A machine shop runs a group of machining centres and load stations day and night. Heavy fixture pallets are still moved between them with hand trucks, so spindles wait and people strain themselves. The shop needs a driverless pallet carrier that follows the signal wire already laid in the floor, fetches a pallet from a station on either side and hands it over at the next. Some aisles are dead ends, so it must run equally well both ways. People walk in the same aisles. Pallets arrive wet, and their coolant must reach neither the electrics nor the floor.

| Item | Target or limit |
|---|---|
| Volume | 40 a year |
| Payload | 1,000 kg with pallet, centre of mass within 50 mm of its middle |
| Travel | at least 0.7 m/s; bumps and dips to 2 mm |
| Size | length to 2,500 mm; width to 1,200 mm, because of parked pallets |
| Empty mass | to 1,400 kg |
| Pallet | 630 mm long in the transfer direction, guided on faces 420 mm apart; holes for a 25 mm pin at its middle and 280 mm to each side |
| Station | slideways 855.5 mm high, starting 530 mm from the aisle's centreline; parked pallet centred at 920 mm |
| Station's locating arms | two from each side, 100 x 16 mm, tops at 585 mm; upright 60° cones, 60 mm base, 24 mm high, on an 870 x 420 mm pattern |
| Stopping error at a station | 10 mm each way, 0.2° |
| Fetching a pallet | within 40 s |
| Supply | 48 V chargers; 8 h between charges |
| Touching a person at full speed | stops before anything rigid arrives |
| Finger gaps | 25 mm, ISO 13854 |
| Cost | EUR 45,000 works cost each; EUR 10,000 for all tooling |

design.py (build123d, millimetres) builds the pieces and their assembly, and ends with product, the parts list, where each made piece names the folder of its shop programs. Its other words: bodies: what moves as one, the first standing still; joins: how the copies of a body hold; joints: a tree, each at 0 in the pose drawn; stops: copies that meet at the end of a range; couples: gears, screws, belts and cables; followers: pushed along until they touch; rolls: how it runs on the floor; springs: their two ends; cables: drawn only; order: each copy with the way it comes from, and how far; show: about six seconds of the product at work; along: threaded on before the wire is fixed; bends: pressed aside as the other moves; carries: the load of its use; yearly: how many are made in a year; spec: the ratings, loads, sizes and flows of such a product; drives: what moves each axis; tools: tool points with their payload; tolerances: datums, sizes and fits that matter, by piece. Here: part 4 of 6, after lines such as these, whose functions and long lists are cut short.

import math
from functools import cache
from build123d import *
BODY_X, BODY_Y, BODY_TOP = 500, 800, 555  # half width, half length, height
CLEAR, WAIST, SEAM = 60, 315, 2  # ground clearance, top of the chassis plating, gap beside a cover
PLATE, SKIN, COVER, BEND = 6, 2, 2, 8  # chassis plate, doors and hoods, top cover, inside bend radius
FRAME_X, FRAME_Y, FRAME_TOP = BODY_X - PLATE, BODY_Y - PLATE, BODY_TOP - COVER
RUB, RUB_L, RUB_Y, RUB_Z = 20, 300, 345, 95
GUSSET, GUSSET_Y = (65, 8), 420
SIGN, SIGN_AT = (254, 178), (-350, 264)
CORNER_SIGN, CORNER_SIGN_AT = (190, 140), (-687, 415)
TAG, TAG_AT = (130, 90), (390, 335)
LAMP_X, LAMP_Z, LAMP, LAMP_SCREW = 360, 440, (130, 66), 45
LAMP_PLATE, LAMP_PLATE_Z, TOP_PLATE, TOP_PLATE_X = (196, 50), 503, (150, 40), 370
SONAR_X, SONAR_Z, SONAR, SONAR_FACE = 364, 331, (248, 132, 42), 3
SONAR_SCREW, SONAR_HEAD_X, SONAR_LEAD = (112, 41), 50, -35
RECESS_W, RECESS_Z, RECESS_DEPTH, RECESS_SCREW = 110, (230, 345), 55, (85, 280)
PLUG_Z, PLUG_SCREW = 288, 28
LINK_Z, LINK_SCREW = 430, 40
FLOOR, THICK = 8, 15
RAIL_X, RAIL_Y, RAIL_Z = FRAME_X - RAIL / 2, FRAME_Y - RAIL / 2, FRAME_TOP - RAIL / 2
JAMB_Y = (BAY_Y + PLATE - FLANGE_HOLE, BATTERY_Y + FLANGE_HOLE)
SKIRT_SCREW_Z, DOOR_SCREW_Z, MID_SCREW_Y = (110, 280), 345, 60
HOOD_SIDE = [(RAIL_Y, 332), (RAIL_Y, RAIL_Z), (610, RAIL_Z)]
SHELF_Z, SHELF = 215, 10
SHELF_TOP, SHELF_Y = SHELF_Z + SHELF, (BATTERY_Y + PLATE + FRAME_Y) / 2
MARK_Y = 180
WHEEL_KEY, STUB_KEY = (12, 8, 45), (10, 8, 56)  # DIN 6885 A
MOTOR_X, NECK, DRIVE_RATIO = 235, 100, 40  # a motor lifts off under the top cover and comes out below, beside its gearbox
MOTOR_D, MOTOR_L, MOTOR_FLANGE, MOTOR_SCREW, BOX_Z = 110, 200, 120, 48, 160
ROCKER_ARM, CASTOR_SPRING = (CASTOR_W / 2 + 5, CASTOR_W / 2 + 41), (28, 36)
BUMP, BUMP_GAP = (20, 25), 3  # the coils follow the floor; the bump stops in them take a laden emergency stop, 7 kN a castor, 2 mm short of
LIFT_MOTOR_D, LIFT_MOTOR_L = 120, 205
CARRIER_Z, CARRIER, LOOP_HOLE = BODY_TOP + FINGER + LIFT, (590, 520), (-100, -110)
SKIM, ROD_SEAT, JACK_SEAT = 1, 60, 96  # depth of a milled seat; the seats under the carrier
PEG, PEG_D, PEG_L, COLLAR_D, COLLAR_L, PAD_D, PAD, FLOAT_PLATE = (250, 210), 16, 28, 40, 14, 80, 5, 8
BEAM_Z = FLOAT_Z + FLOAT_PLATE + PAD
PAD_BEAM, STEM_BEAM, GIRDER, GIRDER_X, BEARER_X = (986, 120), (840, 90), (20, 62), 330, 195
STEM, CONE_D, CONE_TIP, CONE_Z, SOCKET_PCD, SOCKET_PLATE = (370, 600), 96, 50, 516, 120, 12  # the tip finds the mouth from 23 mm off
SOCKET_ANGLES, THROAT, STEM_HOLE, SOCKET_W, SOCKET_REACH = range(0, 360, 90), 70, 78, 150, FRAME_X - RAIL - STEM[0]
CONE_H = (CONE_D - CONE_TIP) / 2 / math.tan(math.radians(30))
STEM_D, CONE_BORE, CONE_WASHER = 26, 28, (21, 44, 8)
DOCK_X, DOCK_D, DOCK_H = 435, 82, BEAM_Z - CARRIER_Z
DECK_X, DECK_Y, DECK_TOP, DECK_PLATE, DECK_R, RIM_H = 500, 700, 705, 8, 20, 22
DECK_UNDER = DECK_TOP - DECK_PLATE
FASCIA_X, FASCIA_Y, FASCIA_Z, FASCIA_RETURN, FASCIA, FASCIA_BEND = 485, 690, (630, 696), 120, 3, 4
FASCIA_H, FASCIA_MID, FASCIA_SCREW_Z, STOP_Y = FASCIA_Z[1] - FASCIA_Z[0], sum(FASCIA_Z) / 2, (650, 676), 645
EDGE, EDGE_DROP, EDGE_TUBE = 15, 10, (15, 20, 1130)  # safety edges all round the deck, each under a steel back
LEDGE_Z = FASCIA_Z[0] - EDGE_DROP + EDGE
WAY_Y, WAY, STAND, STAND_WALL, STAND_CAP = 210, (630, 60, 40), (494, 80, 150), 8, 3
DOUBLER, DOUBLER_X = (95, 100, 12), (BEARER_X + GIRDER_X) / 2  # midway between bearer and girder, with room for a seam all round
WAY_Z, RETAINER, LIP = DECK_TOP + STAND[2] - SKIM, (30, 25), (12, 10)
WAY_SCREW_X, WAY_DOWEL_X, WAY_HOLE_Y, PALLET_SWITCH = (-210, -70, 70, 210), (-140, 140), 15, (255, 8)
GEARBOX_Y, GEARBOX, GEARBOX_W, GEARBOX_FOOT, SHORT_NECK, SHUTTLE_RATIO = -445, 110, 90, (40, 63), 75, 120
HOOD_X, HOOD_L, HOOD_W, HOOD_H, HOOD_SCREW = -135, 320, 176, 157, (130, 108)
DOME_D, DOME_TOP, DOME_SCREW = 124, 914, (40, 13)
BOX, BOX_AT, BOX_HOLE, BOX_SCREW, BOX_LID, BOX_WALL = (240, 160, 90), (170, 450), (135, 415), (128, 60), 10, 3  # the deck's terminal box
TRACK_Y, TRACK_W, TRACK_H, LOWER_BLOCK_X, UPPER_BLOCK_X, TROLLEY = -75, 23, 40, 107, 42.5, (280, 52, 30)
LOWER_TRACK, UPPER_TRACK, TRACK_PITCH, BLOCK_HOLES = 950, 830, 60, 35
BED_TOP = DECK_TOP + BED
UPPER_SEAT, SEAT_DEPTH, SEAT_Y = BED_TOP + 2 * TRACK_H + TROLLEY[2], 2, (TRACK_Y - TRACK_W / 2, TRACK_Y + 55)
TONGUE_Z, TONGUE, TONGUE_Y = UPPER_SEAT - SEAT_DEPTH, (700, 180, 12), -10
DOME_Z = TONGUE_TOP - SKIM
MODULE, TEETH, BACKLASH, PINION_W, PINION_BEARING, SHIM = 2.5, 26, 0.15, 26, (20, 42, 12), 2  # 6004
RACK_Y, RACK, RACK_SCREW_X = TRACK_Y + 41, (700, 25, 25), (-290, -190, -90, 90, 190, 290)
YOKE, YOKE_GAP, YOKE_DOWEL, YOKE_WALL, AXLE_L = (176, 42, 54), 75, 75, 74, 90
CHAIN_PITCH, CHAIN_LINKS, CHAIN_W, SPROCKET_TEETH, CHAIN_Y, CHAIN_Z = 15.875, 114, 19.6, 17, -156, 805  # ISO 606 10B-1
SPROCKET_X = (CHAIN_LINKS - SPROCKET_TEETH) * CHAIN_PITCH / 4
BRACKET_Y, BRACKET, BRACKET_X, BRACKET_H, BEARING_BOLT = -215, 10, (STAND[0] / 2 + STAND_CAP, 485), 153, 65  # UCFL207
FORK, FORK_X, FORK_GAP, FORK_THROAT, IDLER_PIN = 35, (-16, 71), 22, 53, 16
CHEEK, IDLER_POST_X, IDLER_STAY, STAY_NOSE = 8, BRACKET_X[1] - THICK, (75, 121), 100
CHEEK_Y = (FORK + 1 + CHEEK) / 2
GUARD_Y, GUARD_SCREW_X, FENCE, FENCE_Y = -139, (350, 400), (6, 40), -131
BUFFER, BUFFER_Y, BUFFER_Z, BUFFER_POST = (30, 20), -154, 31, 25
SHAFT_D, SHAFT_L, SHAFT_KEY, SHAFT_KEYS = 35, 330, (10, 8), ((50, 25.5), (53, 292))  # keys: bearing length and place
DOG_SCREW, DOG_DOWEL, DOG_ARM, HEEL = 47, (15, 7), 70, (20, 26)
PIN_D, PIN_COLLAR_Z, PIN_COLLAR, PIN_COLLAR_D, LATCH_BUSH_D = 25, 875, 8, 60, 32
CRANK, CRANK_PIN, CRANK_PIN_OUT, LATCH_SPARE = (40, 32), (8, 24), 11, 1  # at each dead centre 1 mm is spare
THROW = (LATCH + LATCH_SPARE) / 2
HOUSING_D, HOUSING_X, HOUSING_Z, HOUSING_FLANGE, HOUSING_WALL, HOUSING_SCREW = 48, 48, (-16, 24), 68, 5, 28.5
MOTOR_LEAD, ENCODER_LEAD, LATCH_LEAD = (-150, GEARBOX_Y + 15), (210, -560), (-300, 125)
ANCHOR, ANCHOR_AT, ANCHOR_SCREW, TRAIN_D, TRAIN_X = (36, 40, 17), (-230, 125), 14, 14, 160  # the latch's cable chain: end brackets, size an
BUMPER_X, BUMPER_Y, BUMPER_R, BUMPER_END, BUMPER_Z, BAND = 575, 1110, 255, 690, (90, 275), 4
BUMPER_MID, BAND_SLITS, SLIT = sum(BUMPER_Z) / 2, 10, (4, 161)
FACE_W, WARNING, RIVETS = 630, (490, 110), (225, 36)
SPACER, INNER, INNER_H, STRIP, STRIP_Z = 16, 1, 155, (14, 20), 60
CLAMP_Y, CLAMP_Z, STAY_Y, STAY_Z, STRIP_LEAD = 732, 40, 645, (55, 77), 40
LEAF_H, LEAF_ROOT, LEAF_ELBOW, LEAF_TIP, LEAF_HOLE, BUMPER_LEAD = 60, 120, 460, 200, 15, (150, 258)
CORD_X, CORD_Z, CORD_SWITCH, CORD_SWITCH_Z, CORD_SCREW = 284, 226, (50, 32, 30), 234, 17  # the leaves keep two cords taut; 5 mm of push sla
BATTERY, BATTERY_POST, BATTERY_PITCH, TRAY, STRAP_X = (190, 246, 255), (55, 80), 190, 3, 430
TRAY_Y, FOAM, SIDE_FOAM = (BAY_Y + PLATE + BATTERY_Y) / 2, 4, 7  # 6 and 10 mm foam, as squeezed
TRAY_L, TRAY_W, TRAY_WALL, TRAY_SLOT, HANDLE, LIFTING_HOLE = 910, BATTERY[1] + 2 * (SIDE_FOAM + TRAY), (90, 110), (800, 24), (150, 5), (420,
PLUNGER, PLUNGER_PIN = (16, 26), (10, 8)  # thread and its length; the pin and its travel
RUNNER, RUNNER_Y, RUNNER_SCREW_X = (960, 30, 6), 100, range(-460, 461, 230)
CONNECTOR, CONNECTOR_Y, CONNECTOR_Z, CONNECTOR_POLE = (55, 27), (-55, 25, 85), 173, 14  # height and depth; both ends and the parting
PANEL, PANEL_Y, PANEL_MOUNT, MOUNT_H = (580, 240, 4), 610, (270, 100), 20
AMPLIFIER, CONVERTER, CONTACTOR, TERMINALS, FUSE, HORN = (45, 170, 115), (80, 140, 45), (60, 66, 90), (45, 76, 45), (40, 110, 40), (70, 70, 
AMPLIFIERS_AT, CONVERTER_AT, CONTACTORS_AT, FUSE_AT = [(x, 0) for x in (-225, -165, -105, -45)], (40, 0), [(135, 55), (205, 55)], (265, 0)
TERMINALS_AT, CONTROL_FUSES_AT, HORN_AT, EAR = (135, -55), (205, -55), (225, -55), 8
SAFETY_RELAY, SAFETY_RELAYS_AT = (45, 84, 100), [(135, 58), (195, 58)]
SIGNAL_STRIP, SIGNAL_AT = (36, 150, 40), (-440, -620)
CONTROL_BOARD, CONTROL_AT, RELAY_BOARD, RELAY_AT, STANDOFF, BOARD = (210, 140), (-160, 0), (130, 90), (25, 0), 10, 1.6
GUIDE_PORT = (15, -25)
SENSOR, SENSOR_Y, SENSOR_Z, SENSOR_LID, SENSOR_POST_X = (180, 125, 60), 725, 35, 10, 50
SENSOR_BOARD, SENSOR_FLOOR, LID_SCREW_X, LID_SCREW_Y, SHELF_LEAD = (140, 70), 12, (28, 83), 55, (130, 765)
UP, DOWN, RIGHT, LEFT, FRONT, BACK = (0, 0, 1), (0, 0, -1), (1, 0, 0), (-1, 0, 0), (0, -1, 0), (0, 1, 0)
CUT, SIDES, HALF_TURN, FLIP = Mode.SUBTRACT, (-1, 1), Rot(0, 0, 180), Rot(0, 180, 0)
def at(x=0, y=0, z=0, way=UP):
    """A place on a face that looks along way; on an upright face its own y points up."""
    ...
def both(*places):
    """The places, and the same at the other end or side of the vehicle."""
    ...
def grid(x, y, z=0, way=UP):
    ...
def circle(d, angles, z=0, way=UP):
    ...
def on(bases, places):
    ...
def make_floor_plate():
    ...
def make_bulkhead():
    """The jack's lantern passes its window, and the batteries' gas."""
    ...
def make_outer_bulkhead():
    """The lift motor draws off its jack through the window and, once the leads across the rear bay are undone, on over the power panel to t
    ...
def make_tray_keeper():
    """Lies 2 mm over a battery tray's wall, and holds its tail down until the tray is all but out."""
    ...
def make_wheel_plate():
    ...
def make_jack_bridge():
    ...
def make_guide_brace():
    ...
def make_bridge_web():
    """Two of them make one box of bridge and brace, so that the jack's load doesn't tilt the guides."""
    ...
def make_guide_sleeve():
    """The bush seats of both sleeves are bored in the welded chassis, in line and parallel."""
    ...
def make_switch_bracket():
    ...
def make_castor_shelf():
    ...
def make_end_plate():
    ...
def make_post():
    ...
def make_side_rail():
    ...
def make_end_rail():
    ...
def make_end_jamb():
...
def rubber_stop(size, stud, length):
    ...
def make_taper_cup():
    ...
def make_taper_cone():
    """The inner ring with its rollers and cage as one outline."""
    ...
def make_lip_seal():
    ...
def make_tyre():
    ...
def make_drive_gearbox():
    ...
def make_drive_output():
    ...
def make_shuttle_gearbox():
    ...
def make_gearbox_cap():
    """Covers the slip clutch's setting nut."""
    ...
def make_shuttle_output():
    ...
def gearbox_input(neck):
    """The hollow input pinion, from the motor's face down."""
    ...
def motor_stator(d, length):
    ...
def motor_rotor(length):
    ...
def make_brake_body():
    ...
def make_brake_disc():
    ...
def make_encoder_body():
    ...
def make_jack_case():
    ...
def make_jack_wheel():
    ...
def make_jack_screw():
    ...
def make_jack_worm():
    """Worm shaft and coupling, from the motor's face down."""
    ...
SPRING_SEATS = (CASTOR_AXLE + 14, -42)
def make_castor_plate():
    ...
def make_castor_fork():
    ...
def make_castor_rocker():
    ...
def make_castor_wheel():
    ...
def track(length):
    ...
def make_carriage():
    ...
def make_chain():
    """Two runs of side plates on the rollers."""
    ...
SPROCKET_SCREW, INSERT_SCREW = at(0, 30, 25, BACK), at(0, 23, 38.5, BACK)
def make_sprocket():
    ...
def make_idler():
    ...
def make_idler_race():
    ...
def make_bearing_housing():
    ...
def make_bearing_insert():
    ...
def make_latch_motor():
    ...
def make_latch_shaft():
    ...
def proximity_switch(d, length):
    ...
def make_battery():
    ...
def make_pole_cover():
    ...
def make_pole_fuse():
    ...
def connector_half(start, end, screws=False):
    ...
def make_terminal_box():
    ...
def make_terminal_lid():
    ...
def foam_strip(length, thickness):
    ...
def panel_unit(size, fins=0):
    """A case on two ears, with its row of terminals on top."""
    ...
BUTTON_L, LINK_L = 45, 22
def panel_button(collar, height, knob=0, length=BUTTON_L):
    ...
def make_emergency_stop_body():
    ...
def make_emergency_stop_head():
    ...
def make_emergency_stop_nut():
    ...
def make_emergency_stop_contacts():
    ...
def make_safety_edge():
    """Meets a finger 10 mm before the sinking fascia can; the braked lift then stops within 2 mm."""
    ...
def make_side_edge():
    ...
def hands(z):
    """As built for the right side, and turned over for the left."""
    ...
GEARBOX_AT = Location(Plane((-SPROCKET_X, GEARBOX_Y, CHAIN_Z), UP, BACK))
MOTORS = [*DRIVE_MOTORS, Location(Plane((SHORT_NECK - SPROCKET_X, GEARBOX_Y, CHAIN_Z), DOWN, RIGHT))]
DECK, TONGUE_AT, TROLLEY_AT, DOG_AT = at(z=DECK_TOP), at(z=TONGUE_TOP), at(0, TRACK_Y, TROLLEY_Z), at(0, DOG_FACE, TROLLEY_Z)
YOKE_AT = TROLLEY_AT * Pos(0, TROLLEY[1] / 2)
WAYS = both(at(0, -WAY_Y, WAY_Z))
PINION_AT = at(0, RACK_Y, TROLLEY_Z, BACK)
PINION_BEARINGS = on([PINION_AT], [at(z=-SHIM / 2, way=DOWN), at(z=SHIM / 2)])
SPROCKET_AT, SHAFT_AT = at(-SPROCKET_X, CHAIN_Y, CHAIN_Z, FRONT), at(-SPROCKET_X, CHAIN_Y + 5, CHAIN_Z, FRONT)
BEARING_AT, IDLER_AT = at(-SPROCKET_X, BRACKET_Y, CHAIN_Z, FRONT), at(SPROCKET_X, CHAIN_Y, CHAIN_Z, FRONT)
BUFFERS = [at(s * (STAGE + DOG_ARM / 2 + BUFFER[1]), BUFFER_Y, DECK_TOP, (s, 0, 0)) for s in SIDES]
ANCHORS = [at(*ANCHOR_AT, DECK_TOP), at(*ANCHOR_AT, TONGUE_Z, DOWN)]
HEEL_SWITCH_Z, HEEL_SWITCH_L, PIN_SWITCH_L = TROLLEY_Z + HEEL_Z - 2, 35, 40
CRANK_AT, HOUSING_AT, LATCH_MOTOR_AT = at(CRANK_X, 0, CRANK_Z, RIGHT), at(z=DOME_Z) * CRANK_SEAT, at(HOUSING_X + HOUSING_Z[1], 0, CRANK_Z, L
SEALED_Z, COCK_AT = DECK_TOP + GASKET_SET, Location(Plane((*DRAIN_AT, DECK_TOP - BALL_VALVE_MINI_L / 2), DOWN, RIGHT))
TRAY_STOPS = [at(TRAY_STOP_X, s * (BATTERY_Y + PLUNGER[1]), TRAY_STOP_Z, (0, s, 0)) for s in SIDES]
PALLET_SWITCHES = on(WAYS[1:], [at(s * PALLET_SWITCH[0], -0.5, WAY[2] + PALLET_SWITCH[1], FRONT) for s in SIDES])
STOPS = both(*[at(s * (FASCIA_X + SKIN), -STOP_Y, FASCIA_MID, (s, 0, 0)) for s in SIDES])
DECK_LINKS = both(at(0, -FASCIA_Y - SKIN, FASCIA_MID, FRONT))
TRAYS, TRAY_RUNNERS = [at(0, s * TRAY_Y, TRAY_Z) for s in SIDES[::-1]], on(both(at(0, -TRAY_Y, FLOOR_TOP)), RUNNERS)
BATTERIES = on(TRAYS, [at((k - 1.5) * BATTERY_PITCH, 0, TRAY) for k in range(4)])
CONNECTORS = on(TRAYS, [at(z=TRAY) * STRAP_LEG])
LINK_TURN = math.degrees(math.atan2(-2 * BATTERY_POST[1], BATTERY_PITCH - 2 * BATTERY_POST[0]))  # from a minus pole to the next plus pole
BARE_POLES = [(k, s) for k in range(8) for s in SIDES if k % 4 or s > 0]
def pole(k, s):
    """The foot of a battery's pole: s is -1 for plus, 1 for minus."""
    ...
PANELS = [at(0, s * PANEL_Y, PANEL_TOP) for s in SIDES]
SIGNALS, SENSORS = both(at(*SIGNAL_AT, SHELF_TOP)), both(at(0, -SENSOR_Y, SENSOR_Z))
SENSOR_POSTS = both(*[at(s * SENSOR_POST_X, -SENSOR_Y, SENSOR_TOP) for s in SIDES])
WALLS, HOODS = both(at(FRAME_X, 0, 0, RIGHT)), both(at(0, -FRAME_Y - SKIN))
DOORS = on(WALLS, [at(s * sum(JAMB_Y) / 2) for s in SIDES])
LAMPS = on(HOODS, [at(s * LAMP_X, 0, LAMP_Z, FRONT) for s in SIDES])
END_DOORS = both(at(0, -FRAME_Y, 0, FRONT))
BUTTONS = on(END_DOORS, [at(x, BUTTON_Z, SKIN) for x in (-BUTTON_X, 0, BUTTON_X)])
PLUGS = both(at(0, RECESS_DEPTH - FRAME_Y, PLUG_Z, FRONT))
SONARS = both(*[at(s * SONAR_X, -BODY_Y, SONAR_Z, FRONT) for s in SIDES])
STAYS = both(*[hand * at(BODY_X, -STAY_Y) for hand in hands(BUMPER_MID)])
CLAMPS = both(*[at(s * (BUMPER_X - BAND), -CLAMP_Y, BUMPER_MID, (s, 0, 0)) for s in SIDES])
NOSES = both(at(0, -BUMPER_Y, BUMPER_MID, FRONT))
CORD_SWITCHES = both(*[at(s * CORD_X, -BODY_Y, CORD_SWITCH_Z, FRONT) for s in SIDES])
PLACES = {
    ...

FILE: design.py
    "Setting nut": grid(*STEM, CONE_Z + CONE_H + CONE_WASHER[2]),
    "Centring cone": grid(*STEM, CONE_Z),
    "Cone washer": grid(*STEM, CONE_Z + CONE_H) + grid(*STEM, CONE_Z - CONE_RIM, DOWN),
    "Cone nut": grid(*STEM, CONE_Z - CONE_RIM - CONE_WASHER[2], DOWN),
    "Centring socket": grid(*STEM, CONE_Z),
    "Socket screw": on(grid(*STEM), circle(SOCKET_PCD, SOCKET_ANGLES, CONE_Z + SOCKET_FLANGE + SOCKET_PLATE)),
    "Docking socket": grid(DOCK_X, PEG[1], BEAM_Z),
    "Docking nut": grid(DOCK_X, PEG[1], BEAM_Z + THICK),
    "Fascia": both(at(0, -FASCIA_Y)),
    "Edge ledge": both(at(0, FASCIA - FASCIA_Y, LEDGE_Z)),
    "Fascia screw": both(*[at(s * GIRDER_X, -FASCIA_Y, z, FRONT) for s in SIDES for z in FASCIA_SCREW_Z]),
    "Safety edge": both(at(0, FASCIA - FASCIA_Y, FASCIA_Z[0] - EDGE_DROP)),
    "Corner guard": both(*[hand * at(FASCIA_X, -FASCIA_Y) for hand in hands(FASCIA_MID)]),
    "Stop button": STOPS,
    "Stop head": STOPS,
    "Stop nut": on(STOPS, [at(z=-FASCIA)]),
    "Stop contacts": STOPS,
    "Link plate": both(at(0, -FASCIA_Y, FASCIA_MID, FRONT)),
    "Deck link": DECK_LINKS,

    "Deck ring nut": on(DECK_LINKS, [at(z=-SKIN - FASCIA, way=DOWN)]),
    # Deck
    "Deck plate": [DECK],
    "Deck doubler": [at(s * DOUBLER_X, WAY_Y, DECK_UNDER) for s in SIDES],
    "Deck rim": both(at(0, -DECK_Y, DECK_TOP)),
    "Rail bed": [at(0, TRACK_Y, DECK_TOP)],
    "Rack bed": [at(0, RACK_Y, DECK_TOP)],
    "Way stand": both(at(0, -WAY_Y, DECK_TOP + STAND[2] / 2)),
    "Stand cap": both(*[at(s * STAND[0] / 2, -WAY_Y, DECK_TOP + STAND[2] / 2, (s, 0, 0)) for s in SIDES]),
    "Bearing bracket": [at(0, BRACKET_Y, DECK_TOP)],
    "Idler bracket": [at(0, CHAIN_Y - CHEEK_Y, DECK_TOP)],
    "Idler stay": [at(IDLER_POST_X, CHAIN_Y + CHEEK_Y, DECK_TOP)],
    "Idler post": [at(IDLER_POST_X, CHAIN_Y, DECK_TOP)],
    "Gearbox leg": [at(-SPROCKET_X, GEARBOX_Y + s * GEARBOX_FOOT[1], DECK_TOP) for s in SIDES],
    "Buffer post": BUFFERS,
    "Chain fence": [at(0, FENCE_Y, DECK_TOP)],
    "Deck seal": on([DECK], DECK_SCREWS),
    "Deck screw": on([at(z=DECK_TOP + 1)], DECK_SCREWS),
    "Drain cock": [COCK_AT],
    "Cock handle": [COCK_AT * Rot(0, 0, -90)],  # shut
    "Deck dowel": on([at(z=DECK_TOP - 20)], DECK_DOWELS),
    "Guideway": WAYS,
    "Way liner": WAYS,
    "Way dowel": on(WAYS, [at(x, -WAY_HOLE_Y, SKIM - STAND_WALL) for x in WAY_DOWEL_X]),
    "Retainer": on(WAYS, [at(z=WAY[2])]),
    "Way screw": on(WAYS, [at(x, -WAY_HOLE_Y, WAY[2] + RETAINER[1] - RETAINER_SINK) for x in WAY_SCREW_X]),
    "Pallet switch": PALLET_SWITCHES,
    "Pallet nut": on(PALLET_SWITCHES, [at(z=RETAINER[0] - 0.5)]),
    "Motor hood": [at(HOOD_X, GEARBOX_Y, DECK_TOP)],
    "Motor hood screw": on([at(z=DECK_TOP + SKIN)], MOTOR_HOOD_SCREWS),
    # Shuttle and latch
    "Lower rail": [at(0, TRACK_Y, BED_TOP)],
    "Lower block": [at(s * LOWER_BLOCK_X, TRACK_Y, BED_TOP) for s in SIDES],
    "Upper rail": [at(0, TRACK_Y, UPPER_SEAT, DOWN)],
    "Upper block": [at(s * UPPER_BLOCK_X, TRACK_Y, UPPER_SEAT, DOWN) for s in SIDES],
    "Rack": [at(0, RACK_Y, BED_TOP), at(0, RACK_Y, UPPER_SEAT, DOWN)],
    "Bed screw": on([at(z=DECK_UNDER)], [p * FLIP for p in LOWER_TRACK_SCREWS + RACK_SCREWS]),
    "Trolley": [TROLLEY_AT],
    "Lower block screw": on([TROLLEY_AT], [p * Pos(0, 0, -SINK) for p in LOWER_BLOCK_SCREWS]),
    "Upper block screw": on([TROLLEY_AT], [p * Pos(0, 0, -SINK) for p in UPPER_BLOCK_SCREWS]),
    "Pinion axle": [YOKE_AT * at(0, YOKE[1] - AXLE_L, 0, BACK)],
    "Pinion": [PINION_AT * Rot(0, 0, 90)],
    "Pinion bearing inner": PINION_BEARINGS,
    "Pinion bearing outer": PINION_BEARINGS,
    "Pinion spacer": on([PINION_AT], [at(z=k * (PINION_BEARING[2] + SHIM) - SHIM / 2) for k in (-1, 0, 1)]),
    "Chain dog": [DOG_AT],
    "Dog dowel": on([DOG_AT], [at(s * DOG_DOWEL[0], DOG_BACK, DOG_DOWEL[1], FRONT) for s in SIDES]),
    "Dog screw": on([YOKE_AT], [at(s * DOG_SCREW, YOKE[1] - YOKE_SINK, 0, BACK) for s in SIDES]),
    "Pinion yoke": [YOKE_AT],
    "Yoke dowel": on([YOKE_AT], [at(s * YOKE_DOWEL, -20, 0, BACK) for s in SIDES]),
    "Chain": [at(0, CHAIN_Y, CHAIN_Z, FRONT)],
    "Sprocket": [SPROCKET_AT],
    "Sprocket shaft": [SHAFT_AT],
    "Sprocket key": [SHAFT_AT * key_seat(SHAFT_D, SHAFT_KEYS[0][1])],
    "Gearbox key": [SHAFT_AT * key_seat(SHAFT_D, SHAFT_KEYS[1][1])],
    "Sprocket set screw": [SPROCKET_AT * SPROCKET_SCREW * Pos(0, 0, -1.5)],
    "Bearing housing": [BEARING_AT],
    "Bearing insert": [BEARING_AT],
    "Insert set screw": [BEARING_AT * INSERT_SCREW * Pos(0, 0, 2.5)],
    "Housing screw": on([BEARING_AT], [at(s * BEARING_BOLT, 0, THICK) for s in SIDES]),
    "Housing nut": on([BEARING_AT], [at(s * BEARING_BOLT, 0, -BRACKET, DOWN) for s in SIDES]),
    "Shuttle gearbox": [GEARBOX_AT],
    "Gearbox cap": [at(-SPROCKET_X, GEARBOX_Y - GEARBOX_W / 2, CHAIN_Z, FRONT)],
    "Shuttle output": [at(-SPROCKET_X, GEARBOX_Y, CHAIN_Z, BACK)],
    "Shuttle input": MOTORS[2:],
    "Leg screw": on([at(-SPROCKET_X, GEARBOX_Y, DECK_TOP + LEG[2] + 10)], grid(*GEARBOX_FOOT)),
    "Idler fork": [at(SPROCKET_X, CHAIN_Y, CHAIN_Z)],
    "Idler axle": [IDLER_AT * Pos(0, 0, -FORK / 2)],
    "Idler": [IDLER_AT],
    "Idler race": [IDLER_AT],
    "Idler nut": [at(IDLER_POST_X, CHAIN_Y, CHAIN_Z, LEFT)],
    "Tension screw": [at(BRACKET_X[1], CHAIN_Y, CHAIN_Z, RIGHT)],
    "Chain guard": [at()],
    "Chain guard screw": GUARD_SCREWS,
    "Tongue": [TONGUE_AT],
    "Tongue screw": on([TONGUE_AT], UPPER_TRACK_SCREWS + RACK_SCREWS),
    "Latch dome": [at(z=DOME_Z)],
    "Dome screw": grid(*DOME_SCREW, TONGUE_Z, DOWN),
    "Latch bush": [at(z=DOME_Z + PIN_STOP)],
    "Latch pin": [at(z=PIN_COLLAR_Z)],
    "Latch spring": [at(z=DOME_Z)],
    "Crank housing": [HOUSING_AT],
    "Crank housing screw": on([HOUSING_AT * at(z=HOUSING_WALL)], HOUSING_SCREWS),
    "Latch motor": [LATCH_MOTOR_AT],
    "Latch motor shaft": [LATCH_MOTOR_AT],
    "Latch motor screw": on([LATCH_MOTOR_AT * at(z=HOUSING_WALL)], LATCH_MOTOR_SCREWS),
    "Latch crank": [CRANK_AT],
    "Crank pin": [CRANK_AT * at(0, THROW, -CRANK_PIN_OUT)],
    "Crank set screw": [CRANK_AT * CRANK_SCREW * Pos(0, 0, -1)],
    "Pin switch": [at(0, DOME_BORE / 2, DOME_Z + z, BACK) for z in PIN_SWITCH_Z],
    "Pin nut": [at(0, DOME_D / 2 - SPOT_FACE, DOME_Z + z, BACK) for z in PIN_SWITCH_Z],
    "Home switch": on([at(z=HEEL_SWITCH_Z)], [p * FLIP for p in HEEL_SWITCHES[:1]]),
    "End switch": on([at(z=HEEL_SWITCH_Z)], [p * FLIP for p in HEEL_SWITCHES[1:]]),
    "Switch nut": on([at(z=DECK_UNDER)], [p * FLIP for p in HEEL_SWITCHES]),
    "Buffer": on(BUFFERS, [at(0, BUFFER_Z, way=DOWN)]),
    "Chain anchor": ANCHORS,
    "Anchor screw": on(ANCHORS, [at(0, s * ANCHOR_SCREW, ANCHOR[2]) for s in SIDES]),
    "Eye gasket": on([DECK], EYES),
    "Station eye": on([at(z=SEALED_Z)], EYES),
    "Eye screw": on([at(z=DECK_UNDER)], [p * FLIP for p in EYE_SCREWS]),
    "Box gasket": [at(*BOX_AT, DECK_TOP)],
    "Deck terminals": [at(*BOX_AT, SEALED_Z)],
    "Terminal lid": [at(*BOX_AT, SEALED_Z + BOX[2] - BOX_LID)],
    "Deck terminal screw": on([at(z=SEALED_Z + BOX_WALL)], BOX_SCREWS),
    # Batteries and electrics
    "Battery tray": TRAYS,
    "Tray runner": TRAY_RUNNERS,
    "Runner screw": on(TRAY_RUNNERS, [at(x, 0, RUNNER[2] - RUNNER_SINK) for x in RUNNER_SCREW_X]),
    "Tray handle": on(TRAYS, [at(TRAY_L / 2, way=RIGHT)]),
    "Tray stop": TRAY_STOPS,
    "Tray stop pin": TRAY_STOPS,
    "Tray stop nut": on(TRAY_STOPS, [at(z=PLATE - PLUNGER[1])]),
    "Tray screw": on(TRAYS, TRAY_LOCKS),
    "Tray pad": on(TRAYS, both(at(0, BATTERY[1] / 2, 50, BACK))),
    "Battery": BATTERIES,
    "Pole cover": [pole(k, s) * Rot(0, 0, 0 if (k % 4, s) == (3, 1) else LINK_TURN + 90 * (1 - s)) for k, s in BARE_POLES],
    "Pole fuse": [pole(k, -1) for k in (0, 4)],
    "Battery strap": on(TRAYS, [at(z=TRAY)]),
    "Strap pad": on(TRAYS, [at((k - 1.5) * BATTERY_PITCH, 0, TRAY + BATTERY[2]) for k in range(4)] + both(at(2 * BATTERY_PITCH, 0, 150, RIGHT) * Rot(0, 0, 90))),
    "Strap stud": on(TRAYS, [at(s * STRAP_X) for s in SIDES]),
    "Strap nut": on(TRAYS, [at(s * STRAP_X, 0, 2 * TRAY) for s in SIDES]),
    "Tray connector": CONNECTORS,
    "Harness connector": CONNECTORS,
    "Connector screw": on(CONNECTORS, on([at(z=CONNECTOR[1])], CONNECTOR_SCREWS)),
    "Rubber mount": on(PANELS, grid(*PANEL_MOUNT, -PANEL[2] - MOUNT_H)),
    "Control panel": PANELS[:1],
    "Power panel": PANELS[1:],
    "Mount screw": on(PANELS, grid(*PANEL_MOUNT)),
    "Amplifier": on(PANELS[1:], [at(*p) for p in AMPLIFIERS_AT]),
    "Converter": [PANELS[1] * at(*CONVERTER_AT)],
    "Contactor": on(PANELS[1:], [at(*p) for p in CONTACTORS_AT]),
    "Fuse": [PANELS[1] * at(*FUSE_AT)],
    "Fuse block": [PANELS[1] * at(*TERMINALS_AT)],
    "Control fuses": [PANELS[1] * at(*CONTROL_FUSES_AT)],
    "Terminals": [PANELS[0] * at(*TERMINALS_AT)],
    "Safety relay": on(PANELS[:1], [at(*p) for p in SAFETY_RELAYS_AT]),
    "Horn": [PANELS[0] * at(*HORN_AT)],
    "Signal terminals": SIGNALS,
    "Control unit screw": on([PANELS[0] * at(z=4)], CONTROL_SCREWS),
    "Power unit screw": on([PANELS[1] * at(z=4)], POWER_SCREWS),
    "Signal screw": on(SIGNALS, ears(SIGNAL_STRIP, 4)),
    "Standoff": on(PANELS[:1], BOARD_POSTS),
    "Control board": [PANELS[0] * at(*CONTROL_AT, STANDOFF)],
    "Stop board": [PANELS[0] * at(*RELAY_AT, STANDOFF)],
    "Board screw": on([PANELS[0] * at(z=STANDOFF + BOARD)], BOARD_POSTS),
    "Sensor case": SENSORS,
    "Sensor standoff": on(SENSORS, board_holes(SENSOR_BOARD, SENSOR_FLOOR)),
    "Guide board": on(SENSORS, [at(z=SENSOR_FLOOR + STANDOFF)]),
    "Guide board screw": on(SENSORS, board_holes(SENSOR_BOARD, SENSOR_FLOOR + STANDOFF + BOARD)),
    "Sensor seal": on(SENSORS, [at(z=SENSOR[2] - GROOVE[1] / 2)]),
    "Sensor lid": on(SENSORS, [at(z=SENSOR[2])]),
    "Sensor gland": on(SENSORS, [at(*GUIDE_PORT, SENSOR[2] + SENSOR_LID)]),
    "Gland nut": on(SENSORS, [at(*GUIDE_PORT, SENSOR[2], DOWN)]),
    "Lid screw": on(SENSORS, on([at(z=SENSOR[2] + SENSOR_LID)], LID_SCREWS)),
    "Sensor post": SENSOR_POSTS,
    "Post seal": on(SENSOR_POSTS, [at(z=-SENSOR_LID, way=DOWN)]),
    "Lower post screw": on(SENSOR_POSTS, [at(z=-SENSOR_LID - 1, way=DOWN)]),
    "Upper post screw": on(SENSOR_POSTS, [at(z=SENSOR_POST_L + SHELF)]),
    "Mark sensor": both(at(0, -MARK_Y, 35)),
    "Mark nut": both(at(0, -MARK_Y, CLEAR, DOWN)),
    "End grommet": both(*[at(s * x, -FRAME_Y, z, BACK) for s in SIDES for x, z in ((SONAR_X, SONAR_Z + SONAR_LEAD), BUMPER_LEAD)]),
    "Shelf grommet": both(at(SHELF_LEAD[0], -SHELF_LEAD[1], SHELF_TOP)),
    "Carrier grommet": [at(*LOOP_HOLE, CARRIER_Z + THICK)],
    "Girder grommet": [at(s * (GIRDER_X + GIRDER[0] / 2), y, GIRDER_HOLE_Z, (s, 0, 0)) for s in SIDES for y in (-GIRDER_HOLE_Y[1], -GIRDER_HOLE_Y[0], GIRDER_HOLE_Y[1])],
    "Deck gland": [at(*MOTOR_LEAD, DECK_UNDER, DOWN), at(*ENCODER_LEAD, DECK_TOP), at(*LATCH_LEAD, DECK_TOP)],
    "Lead grommet": on([DECK], EYES),
    "Box grommet": [at(*BOX_HOLE, DECK_TOP)],
    # Covers
    "Top cover": [at(z=BODY_TOP)],
    "Cover curb": [at(z=BODY_TOP)],
    "Stem curb": grid(*STEM, BODY_TOP),
    "Corner plate": grid(TOP_PLATE_X, RAIL_Y, BODY_TOP),
    "Cover screw": on([at(z=BODY_TOP)], COVER_SCREWS),
    "Skirt": WALLS,
    "Rub rail": on(WALLS, [at(s * RUB_Y, RUB_Z, PLATE) for s in SIDES]),
    "Rail gusset": on(WALLS, [at(s * GUSSET_Y, RUB_Z + RUB / 2, PLATE) for s in SIDES]),
    "Skirt screw": on(WALLS, [at(s * y, z, PLATE) for s in SIDES for y in JAMB_Y for z in SKIRT_SCREW_Z]),
    "Door": DOORS,
    "Door screw": on(DOORS, [at(s * (JAMB_Y[1] - JAMB_Y[0]) / 2, z, SKIN) for s in SIDES for z in (DOOR_SCREW_Z, RAIL_Z)]),
    "Centre panel": WALLS,
    "Centre screw": on(WALLS, [at(s * MID_SCREW_Y, z, SKIN) for s in SIDES for z in (DOOR_SCREW_Z, RAIL_Z)]),
    "Side link": on(WALLS, [at(0, LINK_Z, SKIN)]),
    "Link visor": on(WALLS, [at(0, LINK_Z, SKIN)]),
    "Link screw": on(WALLS, [at(s * LINK_SCREW, LINK_Z, way=DOWN) for s in SIDES]),
    "Hood": HOODS,
    "Mirrored hood": HOODS,
    "Hood screw": both(*[at(s * x, -FRAME_Y - SKIN, z, FRONT) for s in SIDES for x, z in HOOD_FRONT], *[at(s * (FRAME_X + SKIN), -y, z, (s, 0, 0)) for s in SIDES for y, z in HOOD_SIDE]),
    "End door": END_DOORS,
    "End door screw": on(END_DOORS, END_DOOR_SCREWS),
    "Lamp base": LAMPS,
    "Lamp lens": LAMPS,
    "Lamp screw": on(LAMPS, [at(s * LAMP_SCREW, 0, -SKIN, DOWN) for s in SIDES]),
    "Lamp plate": on(LAMPS, [at(0, LAMP_PLATE_Z - LAMP_Z)]),
    "Start button": BUTTONS[0::3],
    "Reset button": BUTTONS[1::3],
    "Key switch": BUTTONS[2::3],
    "Hood ring nut": on(BUTTONS, [at(z=-SKIN, way=DOWN)]),
    "Plug recess": both(at(0, -FRAME_Y)),
    "Recess screw": both(*[at(s * RECESS_SCREW[0], SKIN - FRAME_Y, RECESS_SCREW[1], BACK) for s in SIDES]),
    "Charging plug": PLUGS[:1],
    "Pendant socket": PLUGS[1:],
    "Plug screw": on(PLUGS, [at(0, s * PLUG_SCREW, -SKIN, DOWN) for s in SIDES]),
    "Sonar housing": SONARS,
    "Sonar panel": on(SONARS, [at(z=SONAR[2])]),
    "Sonar head": on(SONARS, [at(s * SONAR_HEAD_X, 0, SONAR[2] + SONAR_FACE) for s in SIDES]),
    "Sonar screw": on(SONARS, [at(s * SONAR_SCREW[0], -SONAR_SCREW[1], SONAR[2] + SONAR_FACE) for s in SIDES]),
    "Sonar panel screw": on(SONARS, [at(s * SONAR_SCREW[0], SONAR_SCREW[1], SONAR[2] + SONAR_FACE) for s in SIDES]),
    "Safety sign": [at(-BODY_X, *SIGN_AT, LEFT)],
    "Corner sign": [at(-FRAME_X - SKIN, *CORNER_SIGN_AT, LEFT)],
    "Battery tag": [at(-BODY_X, *TAG_AT, LEFT)],
    # Bumpers
    "Bumper stay": STAYS,
    "Stay screw": both(*[at(s * (BODY_X + PLATE), -STAY_Y, BUMPER_MID + z, (s, 0, 0)) for s in SIDES for z in STAY_Z]),
    "Bumper leaf": both(*[hand * at(0, -BODY_Y) for hand in hands(BUMPER_MID)]),
    "Leaf screw": both(*[at(s * LEAF_ROOT, -BODY_Y - INNER, BUMPER_MID + i * LEAF_HOLE, FRONT) for s in SIDES for i in SIDES]),
    "Inner band": both(at(0, INSET - BUMPER_Y, BUMPER_MID)),
    "Leaf rivet": both(*[at(s * LEAF_TIP, INSET - BUMPER_Y, BUMPER_MID + i * LEAF_HOLE, FRONT) for s in SIDES for i in SIDES]),
    "Strip switch": both(*[hand * at(0, INSET - BUMPER_Y) for i in SIDES for hand in hands(BUMPER_MID + i * STRIP_Z)]),
    "Cord switch": CORD_SWITCHES,
    "Cord switch screw": on(CORD_SWITCHES, [at(s * CORD_SCREW, 0, CORD_SWITCH[2]) for s in SIDES]),
    "Cord sleeve": both(*[at(s * CORD_X, INSET - BUMPER_Y, CORD_Z, FRONT) for s in SIDES]),
    "Bumper spacer": CLAMPS,
    "Bumper band": both(at(0, -BUMPER_Y, BUMPER_MID)),
    "Band clamp": on(CLAMPS, [at(z=BAND)]),
    "Band screw": on(CLAMPS, [at(0, s * CLAMP_Z, BAND + SKIN) for s in SIDES]),
    "Face plate": NOSES,
    "Warning plate": on(NOSES, [at(z=SKIN)]),
    "Face rivet": on(NOSES, grid(*RIVETS, SKIN + 1)),
}

if __name__ == "__main__":
    assembly = Compound(children=[
        *[place * make_floor_plate() for place in PLACES["Floor plate"]],  # Floor plate
        *[place * make_bulkhead() for place in PLACES["Bulkhead"]],  # Bulkhead
        *[place * make_outer_bulkhead() for place in PLACES["Outer bulkhead"]],  # Outer bulkhead
        *[place * make_tray_keeper() for place in PLACES["Tray keeper"]],  # Tray keeper
        *[place * make_wheel_plate() for place in PLACES["Wheel plate"]],  # Wheel plate
        *[place * make_jack_bridge() for place in PLACES["Jack bridge"]],  # Jack bridge
        *[place * make_guide_brace() for place in PLACES["Guide brace"]],  # Guide brace
        *[place * make_bridge_web() for place in PLACES["Bridge web"]],  # Bridge web
        *[place * make_guide_sleeve() for place in PLACES["Guide sleeve"]],  # Guide sleeve
        *[place * make_switch_bracket() for place in PLACES["Switch bracket"]],  # Switch bracket
        *[place * make_castor_shelf() for place in PLACES["Castor shelf"]],  # Castor shelf
        *[place * make_end_plate() for place in PLACES["End plate"]],  # End plate
        *[place * make_post() for place in PLACES["Post"]],  # Post
        *[place * make_side_rail() for place in PLACES["Side rail"]],  # Side rail
        *[place * make_end_rail() for place in PLACES["End rail"]],  # End rail
        *[place * make_end_jamb() for place in PLACES["End jamb"]],  # End jamb
        *[place * make_lintel() for place in PLACES["Lintel"]],  # Lintel
        *[place * make_socket_plate() for place in PLACES["Socket plate"]],  # Socket plate
        *[place * make_socket_rib() for place in PLACES["Socket rib"]],  # Socket rib
        *[place * make_cable_duct() for place in PLACES["Cable duct"]],  # Cable duct
        *[place * make_hub_housing() for place in PLACES["Hub housing"]],  # Hub housing
        *[place * cap_screw(12, 35) for place in PLACES["Hub screw"]],  # Hub screw
        *[place * make_taper_cup() for place in PLACES["Bearing cup"]],  # Bearing cup
        *[place * make_taper_cone() for place in PLACES["Bearing cone"]],  # Bearing cone
        *[place * make_lip_seal() for place in PLACES["Lip seal"]],  # Lip seal
        *[place * make_wheel_shaft() for place in PLACES["Wheel shaft"]],  # Wheel shaft
        *[place * slotted_nut(45, 65, 10) for place in PLACES["Bearing nut"]],  # Bearing nut
        *[place * set_screw(10, 10) for place in PLACES["Hub plug"]],  # Hub plug
        *[place * parallel_key(*STUB_KEY) for place in PLACES["Stub key"]],  # Stub key
        *[place * parallel_key(*WHEEL_KEY) for place in PLACES["Wheel key"]],  # Wheel key
        *[place * make_wheel_centre() for place in PLACES["Wheel centre"]],  # Wheel centre
        *[place * make_tyre() for place in PLACES["Tyre"]],  # Tyre
        *[place * slotted_nut(35, 52, 9) for place in PLACES["Wheel nut"]],  # Wheel nut
        *[place * make_hub_cap() for place in PLACES["Hub cap"]],  # Hub cap
        *[place * cap_screw(6, 25) for place in PLACES["Cap screw"]],  # Cap screw
        *[place * make_drive_gearbox() for place in PLACES["Drive gearbox"]],  # Drive gearbox
        *[place * make_drive_output() for place in PLACES["Drive output"]],  # Drive output
        *[place * gearbox_input(NECK) for place in PLACES["Drive input"]],  # Drive input
        *[place * cap_screw(10, 25) for place in PLACES["Gearbox screw"]],  # Gearbox screw
        *[place * motor_stator(MOTOR_D, MOTOR_L) for place in PLACES["Motor stator"]],  # Motor stator
        *[place * motor_rotor(MOTOR_L) for place in PLACES["Motor rotor"]],  # Motor rotor
        *[place * make_brake_body() for place in PLACES["Brake body"]],  # Brake body
        *[place * make_brake_disc() for place in PLACES["Brake disc"]],  # Brake disc
        *[place * make_encoder_body() for place in PLACES["Encoder body"]],  # Encoder body
        *[place * ring(14, 42, 4) for place in PLACES["Encoder disc"]],  # Encoder disc
        *[place * cap_screw(8, 20) for place in PLACES["Motor screw"]],  # Motor screw
        *[place * make_castor_plate() for place in PLACES["Castor plate"]],  # Castor plate
        *[place * make_castor_fork() for place in PLACES["Castor fork"]],  # Castor fork
        *[place * make_castor_rocker() for place in PLACES["Castor rocker"]],  # Castor rocker
        *[place * make_castor_wheel() for place in PLACES["Castor wheel"]],  # Castor wheel
        *[place * ring(*CASTOR_SPRING, SPRING_SEATS[1] - SPRING_SEATS[0]) for place in PLACES["Castor spring"]],  # Castor spring
        *[place * pin(*BUMP) for place in PLACES["Bump stop"]],  # Bump stop
        *[place * cap_screw(10, 30) for place in PLACES["Castor screw"]],  # Castor screw
        *[place * nut(10, 16, 8.4) for place in PLACES["Castor nut"]],  # Castor nut
        *[place * make_jack_case() for place in PLACES["Jack case"]],  # Jack case
        *[place * make_jack_wheel() for place in PLACES["Jack wheel"]],  # Jack wheel
        *[place * make_jack_screw() for place in PLACES["Jack spindle"]],  # Jack spindle
        *[place * make_jack_worm() for place in PLACES["Jack worm"]],  # Jack worm

        *[place * cap_screw(12, 30) for place in PLACES["Jack screw"]],  # Jack screw
        *[place * motor_stator(LIFT_MOTOR_D, LIFT_MOTOR_L) for place in PLACES["Lift stator"]],  # Lift stator
        *[place * motor_rotor(LIFT_MOTOR_L) for place in PLACES["Lift rotor"]],  # Lift rotor
        *[place * make_brake_body() for place in PLACES["Lift brake"]],  # Lift brake
        *[place * make_brake_disc() for place in PLACES["Lift brake disc"]],  # Lift brake disc
        *[place * make_encoder_body() for place in PLACES["Lift encoder"]],  # Lift encoder
        *[place * ring(14, 42, 4) for place in PLACES["Lift encoder disc"]],  # Lift encoder disc
        *[place * make_guide_bush() for place in PLACES["Guide bush"]],  # Guide bush
        *[place * make_rod_wiper() for place in PLACES["Rod wiper"]],  # Rod wiper
        *[place * make_guide_rod() for place in PLACES["Guide rod"]],  # Guide rod
        *[place * make_carrier() for place in PLACES["Carrier"]],  # Carrier
        *[place * cap_screw(10, 30) for place in PLACES["Spindle screw"]],  # Spindle screw
        *[place * hexagon_screw(20, 50, 30, 12.5) for place in PLACES["Rod screw"]],  # Rod screw
        *[place * make_lift_flag() for place in PLACES["Lift flag"]],  # Lift flag
        *[place * proximity_switch(12, 50) for place in PLACES["Limit switch"]],  # Limit switch
        *[place * nut(12, 17, 4) for place in PLACES["Limit nut"]],  # Limit nut
        *[place * make_float_bushing() for place in PLACES["Float bushing"]],  # Float bushing
        *[place * make_float_pad() for place in PLACES["Float pad"]],  # Float pad
        *[place * make_float_frame() for place in PLACES["Float frame"]],  # Float frame
        *[place * pin(PEG_D, PEG_L) for place in PLACES["Float peg"]],  # Float peg
        *[place * make_girder() for place in PLACES["Girder"]],  # Girder
        *[place * make_pad_beam() for place in PLACES["Pad beam"]],  # Pad beam
        *[place * make_bearer() for place in PLACES["Bearer"]],  # Bearer
        *[place * make_stem_beam() for place in PLACES["Stem beam"]],  # Stem beam
        *[place * make_edge_tube() for place in PLACES["Edge tube"]],  # Edge tube
        *[place * make_side_edge() for place in PLACES["Side edge"]],  # Side edge
        *[place * make_cone_stem() for place in PLACES["Cone stem"]],  # Cone stem
        *[place * nut(16, 24, 14.8) for place in PLACES["Stem nut"]],  # Stem nut
        *[place * nut(20, 30, 10) for place in PLACES["Setting nut"]],  # Setting nut
        *[place * make_centring_cone() for place in PLACES["Centring cone"]],  # Centring cone
        *[place * ring(*CONE_WASHER) for place in PLACES["Cone washer"]],  # Cone washer
        *[place * nut(20, 30, 18) for place in PLACES["Cone nut"]],  # Cone nut
        *[place * make_centring_socket() for place in PLACES["Centring socket"]],  # Centring socket
        *[place * cap_screw(8, 20) for place in PLACES["Socket screw"]],  # Socket screw
        *[place * make_docking_socket() for place in PLACES["Docking socket"]],  # Docking socket
        *[place * nut(16, 24, 14.8) for place in PLACES["Docking nut"]],  # Docking nut
        *[place * make_fascia() for place in PLACES["Fascia"]],  # Fascia
        *[place * make_edge_ledge() for place in PLACES["Edge ledge"]],  # Edge ledge
        *[place * button_screw(8, 16) for place in PLACES["Fascia screw"]],  # Fascia screw
        *[place * make_safety_edge() for place in PLACES["Safety edge"]],  # Safety edge
        *[place * make_corner_guard() for place in PLACES["Corner guard"]],  # Corner guard
        *[place * make_emergency_stop_body() for place in PLACES["Stop button"]],  # Stop button
        *[place * make_emergency_stop_head() for place in PLACES["Stop head"]],  # Stop head
        *[place * make_emergency_stop_nut() for place in PLACES["Stop nut"]],  # Stop nut
        *[place * make_emergency_stop_contacts() for place in PLACES["Stop contacts"]],  # Stop contacts
        *[place * make_link_plate() for place in PLACES["Link plate"]],  # Link plate
        *[place * panel_button(30, 5, length=LINK_L) for place in PLACES["Deck link"]],  # Deck link
        *[place * nut(22, 27, 6) for place in PLACES["Deck ring nut"]],  # Deck ring nut
        *[place * make_deck_plate() for place in PLACES["Deck plate"]],  # Deck plate
        *[place * make_deck_doubler() for place in PLACES["Deck doubler"]],  # Deck doubler
        *[place * make_deck_rim() for place in PLACES["Deck rim"]],  # Deck rim
        *[place * make_rail_bed() for place in PLACES["Rail bed"]],  # Rail bed
        *[place * make_rack_bed() for place in PLACES["Rack bed"]],  # Rack bed
        *[place * make_way_stand() for place in PLACES["Way stand"]],  # Way stand
        *[place * make_stand_cap() for place in PLACES["Stand cap"]],  # Stand cap
        *[place * make_bearing_bracket() for place in PLACES["Bearing bracket"]],  # Bearing bracket
        *[place * make_idler_bracket() for place in PLACES["Idler bracket"]],  # Idler bracket
        *[place * make_idler_stay() for place in PLACES["Idler stay"]],  # Idler stay
        *[place * make_idler_post() for place in PLACES["Idler post"]],  # Idler post
        *[place * make_gearbox_leg() for place in PLACES["Gearbox leg"]],  # Gearbox leg
        *[place * make_buffer_post() for place in PLACES["Buffer post"]],  # Buffer post
        *[place * make_chain_fence() for place in PLACES["Chain fence"]],  # Chain fence
        *[place * ring(8.7, 14, 1) for place in PLACES["Deck seal"]],  # Deck seal
        *[place * button_screw(8, 20) for place in PLACES["Deck screw"]],  # Deck screw
        *[place * make_ball_valve_mini_body() for place in PLACES["Drain cock"]],  # Drain cock
        *[place * make_ball_valve_mini_handle() for place in PLACES["Cock handle"]],  # Cock handle
        *[place * pin(10, 20) for place in PLACES["Deck dowel"]],  # Deck dowel
        *[place * make_guideway() for place in PLACES["Guideway"]],  # Guideway
        *[place * make_way_liner() for place in PLACES["Way liner"]],  # Way liner
        *[place * pin(8, 40) for place in PLACES["Way dowel"]],  # Way dowel
        *[place * make_retainer() for place in PLACES["Retainer"]],  # Retainer
        *[place * cap_screw(8, 65) for place in PLACES["Way screw"]],  # Way screw
        *[place * proximity_switch(8, 50) for place in PLACES["Pallet switch"]],  # Pallet switch
        *[place * nut(8, 13, 4) for place in PLACES["Pallet nut"]],  # Pallet nut
        *[place * make_motor_hood() for place in PLACES["Motor hood"]],  # Motor hood
        *[place * button_screw(6, 10) for place in PLACES["Motor hood screw"]],  # Motor hood screw
        *[place * track(LOWER_TRACK) for place in PLACES["Lower rail"]],  # Lower rail
        *[place * make_carriage() for place in PLACES["Lower block"]],  # Lower block
        *[place * track(UPPER_TRACK) for place in PLACES["Upper rail"]],  # Upper rail
        *[place * make_carriage() for place in PLACES["Upper block"]],  # Upper block
        *[place * make_rack() for place in PLACES["Rack"]],  # Rack
        *[place * cap_screw(6, 20) for place in PLACES["Bed screw"]],  # Bed screw
        *[place * make_trolley() for place in PLACES["Trolley"]],  # Trolley
        *[place * cap_screw(6, 30) for place in PLACES["Lower block screw"]],  # Lower block screw
        *[place * cap_screw(6, 30) for place in PLACES["Upper block screw"]],  # Upper block screw
        *[place * pin(AXLE_D, AXLE_L) for place in PLACES["Pinion axle"]],  # Pinion axle
        *[place * make_pinion() for place in PLACES["Pinion"]],  # Pinion
        *[place * ring(20, 27.1, 12) for place in PLACES["Pinion bearing inner"]],  # Pinion bearing inner
        *[place * ring(27.2, 42, 12) for place in PLACES["Pinion bearing outer"]],  # Pinion bearing outer
        *[place * ring(AXLE_D, 26, SHIM) for place in PLACES["Pinion spacer"]],  # Pinion spacer
        *[place * make_chain_dog() for place in PLACES["Chain dog"]],  # Chain dog
        *[place * pin(8, 20) for place in PLACES["Dog dowel"]],  # Dog dowel
        *[place * cap_screw(8, 90) for place in PLACES["Dog screw"]],  # Dog screw
        *[place * make_pinion_yoke() for place in PLACES["Pinion yoke"]],  # Pinion yoke
        *[place * pin(8, 40) for place in PLACES["Yoke dowel"]],  # Yoke dowel
        *[place * make_chain() for place in PLACES["Chain"]],  # Chain
        *[place * make_sprocket() for place in PLACES["Sprocket"]],  # Sprocket
        *[place * make_sprocket_shaft() for place in PLACES["Sprocket shaft"]],  # Sprocket shaft
        *[place * square_key(*SHAFT_KEY, SHAFT_KEYS[0][0]) for place in PLACES["Sprocket key"]],  # Sprocket key
        *[place * parallel_key(*SHAFT_KEY, SHAFT_KEYS[1][0] + SHAFT_KEY[0]) for place in PLACES["Gearbox key"]],  # Gearbox key
        *[place * set_screw(8, 8) for place in PLACES["Sprocket set screw"]],  # Sprocket set screw
        *[place * make_bearing_housing() for place in PLACES["Bearing housing"]],  # Bearing housing
        *[place * make_bearing_insert() for place in PLACES["Bearing insert"]],  # Bearing insert
        *[place * set_screw(8, 8) for place in PLACES["Insert set screw"]],  # Insert set screw
        *[place * cap_screw(14, 40) for place in PLACES["Housing screw"]],  # Housing screw
        *[place * nut(14, 21, 12.8) for place in PLACES["Housing nut"]],  # Housing nut
        *[place * make_shuttle_gearbox() for place in PLACES["Shuttle gearbox"]],  # Shuttle gearbox
        *[place * make_gearbox_cap() for place in PLACES["Gearbox cap"]],  # Gearbox cap
        *[place * make_shuttle_output() for place in PLACES["Shuttle output"]],  # Shuttle output
        *[place * gearbox_input(SHORT_NECK) for place in PLACES["Shuttle input"]],  # Shuttle input
        *[place * cap_screw(8, 25) for place in PLACES["Leg screw"]],  # Leg screw
        *[place * make_idler_fork() for place in PLACES["Idler fork"]],  # Idler fork
        *[place * pin(IDLER_PIN, FORK) for place in PLACES["Idler axle"]],  # Idler axle
        *[place * make_idler() for place in PLACES["Idler"]],  # Idler
        *[place * make_idler_race() for place in PLACES["Idler race"]],  # Idler race
        *[place * nut(12, 18, 6) for place in PLACES["Idler nut"]],  # Idler nut
        *[place * hexagon_screw(12, 40, 18, 7.5) for place in PLACES["Tension screw"]],  # Tension screw
        *[place * make_chain_guard() for place in PLACES["Chain guard"]],  # Chain guard
        *[place * button_screw(4, 12) for place in PLACES["Chain guard screw"]],  # Chain guard screw
        *[place * make_tongue() for place in PLACES["Tongue"]],  # Tongue
        *[place * cap_screw(6, 20) for place in PLACES["Tongue screw"]],  # Tongue screw
        *[place * make_latch_dome() for place in PLACES["Latch dome"]],  # Latch dome
        *[place * cap_screw(8, 25) for place in PLACES["Dome screw"]],  # Dome screw
        *[place * make_latch_bush() for place in PLACES["Latch bush"]],  # Latch bush
        *[place * make_latch_pin() for place in PLACES["Latch pin"]],  # Latch pin
        *[place * make_latch_spring() for place in PLACES["Latch spring"]],  # Latch spring
        *[place * make_crank_housing() for place in PLACES["Crank housing"]],  # Crank housing
        *[place * cap_screw(4, 16) for place in PLACES["Crank housing screw"]],  # Crank housing screw
        *[place * make_latch_motor() for place in PLACES["Latch motor"]],  # Latch motor
        *[place * make_latch_shaft() for place in PLACES["Latch motor shaft"]],  # Latch motor shaft
        *[place * cap_screw(3, 10) for place in PLACES["Latch motor screw"]],  # Latch motor screw
        *[place * make_latch_crank() for place in PLACES["Latch crank"]],  # Latch crank
        *[place * pin(*CRANK_PIN) for place in PLACES["Crank pin"]],  # Crank pin
        *[place * set_screw(5, 16) for place in PLACES["Crank set screw"]],  # Crank set screw
        *[place * proximity_switch(8, PIN_SWITCH_L) for place in PLACES["Pin switch"]],  # Pin switch
        *[place * nut(8, 13, 4) for place in PLACES["Pin nut"]],  # Pin nut
        *[place * proximity_switch(12, HEEL_SWITCH_L) for place in PLACES["Home switch"]],  # Home switch
        *[place * proximity_switch(12, HEEL_SWITCH_L) for place in PLACES["End switch"]],  # End switch
        *[place * nut(12, 17, 4) for place in PLACES["Switch nut"]],  # Switch nut
        *[place * rubber_stop(BUFFER, 8, 20) for place in PLACES["Buffer"]],  # Buffer
        *[place * make_chain_anchor() for place in PLACES["Chain anchor"]],  # Chain anchor
        *[place * cap_screw(4, 25) for place in PLACES["Anchor screw"]],  # Anchor screw
        *[place * make_eye_gasket() for place in PLACES["Eye gasket"]],  # Eye gasket
        *[place * make_station_eye() for place in PLACES["Station eye"]],  # Station eye
        *[place * cap_screw(6, 20) for place in PLACES["Eye screw"]],  # Eye screw
        *[place * make_box_gasket() for place in PLACES["Box gasket"]],  # Box gasket
        *[place * make_terminal_box() for place in PLACES["Deck terminals"]],  # Deck terminals
        *[place * make_terminal_lid() for place in PLACES["Terminal lid"]],  # Terminal lid
        *[place * cap_screw(4, 12) for place in PLACES["Deck terminal screw"]],  # Deck terminal screw
        *[place * make_battery_tray() for place in PLACES["Battery tray"]],  # Battery tray
        *[place * make_tray_runner() for place in PLACES["Tray runner"]],  # Tray runner
        *[place * sunk_screw(4, 12, SUNK_HEAD) for place in PLACES["Runner screw"]],  # Runner screw
        *[place * make_tray_handle() for place in PLACES["Tray handle"]],  # Tray handle
        *[place * make_plunger_body() for place in PLACES["Tray stop"]],  # Tray stop
        *[place * make_plunger_pin() for place in PLACES["Tray stop pin"]],  # Tray stop pin
        *[place * nut(16, 24, 8) for place in PLACES["Tray stop nut"]],  # Tray stop nut
        *[place * cap_screw(8, 16) for place in PLACES["Tray screw"]],  # Tray screw
        *[place * foam_strip(4 * BATTERY_PITCH, SIDE_FOAM) for place in PLACES["Tray pad"]],  # Tray pad
        *[place * make_battery() for place in PLACES["Battery"]],  # Battery
        *[place * make_pole_cover() for place in PLACES["Pole cover"]],  # Pole cover
        *[place * make_pole_fuse() for place in PLACES["Pole fuse"]],  # Pole fuse
        *[place * make_battery_strap() for place in PLACES["Battery strap"]],  # Battery strap
        *[place * foam_strip(170, FOAM) for place in PLACES["Strap pad"]],  # Strap pad
        *[place * pin(6, 16) for place in PLACES["Strap stud"]],  # Strap stud
        *[place * nut(6, 10, 5.2) for place in PLACES["Strap nut"]],  # Strap nut
        *[place * connector_half(*CONNECTOR_Y[:2], screws=True) for place in PLACES["Tray connector"]],  # Tray connector
        *[place * connector_half(*CONNECTOR_Y[1:]) for place in PLACES["Harness connector"]],  # Harness connector
        *[place * cap_screw(4, 30) for place in PLACES["Connector screw"]],  # Connector screw
        *[place * make_rubber_mount() for place in PLACES["Rubber mount"]],  # Rubber mount
        *[place * make_control_panel() for place in PLACES["Control panel"]],  # Control panel
        *[place * make_power_panel() for place in PLACES["Power panel"]],  # Power panel
        *[place * cap_screw(6, 10) for place in PLACES["Mount screw"]],  # Mount screw
        *[place * panel_unit(AMPLIFIER, 8) for place in PLACES["Amplifier"]],  # Amplifier
        *[place * panel_unit(CONVERTER, 3) for place in PLACES["Converter"]],  # Converter
        *[place * panel_unit(CONTACTOR) for place in PLACES["Contactor"]],  # Contactor
        *[place * panel_unit(FUSE) for place in PLACES["Fuse"]],  # Fuse
        *[place * panel_unit(TERMINALS) for place in PLACES["Fuse block"]],  # Fuse block
        *[place * panel_unit(TERMINALS) for place in PLACES["Control fuses"]],  # Control fuses
        *[place * panel_unit(TERMINALS) for place in PLACES["Terminals"]],  # Terminals
        *[place * panel_unit(SAFETY_RELAY) for place in PLACES["Safety relay"]],  # Safety relay
        *[place * panel_unit(HORN) for place in PLACES["Horn"]],  # Horn
        *[place * panel_unit(SIGNAL_STRIP) for place in PLACES["Signal terminals"]],  # Signal terminals
        *[place * cap_screw(4, 8) for place in PLACES["Control unit screw"]],  # Control unit screw
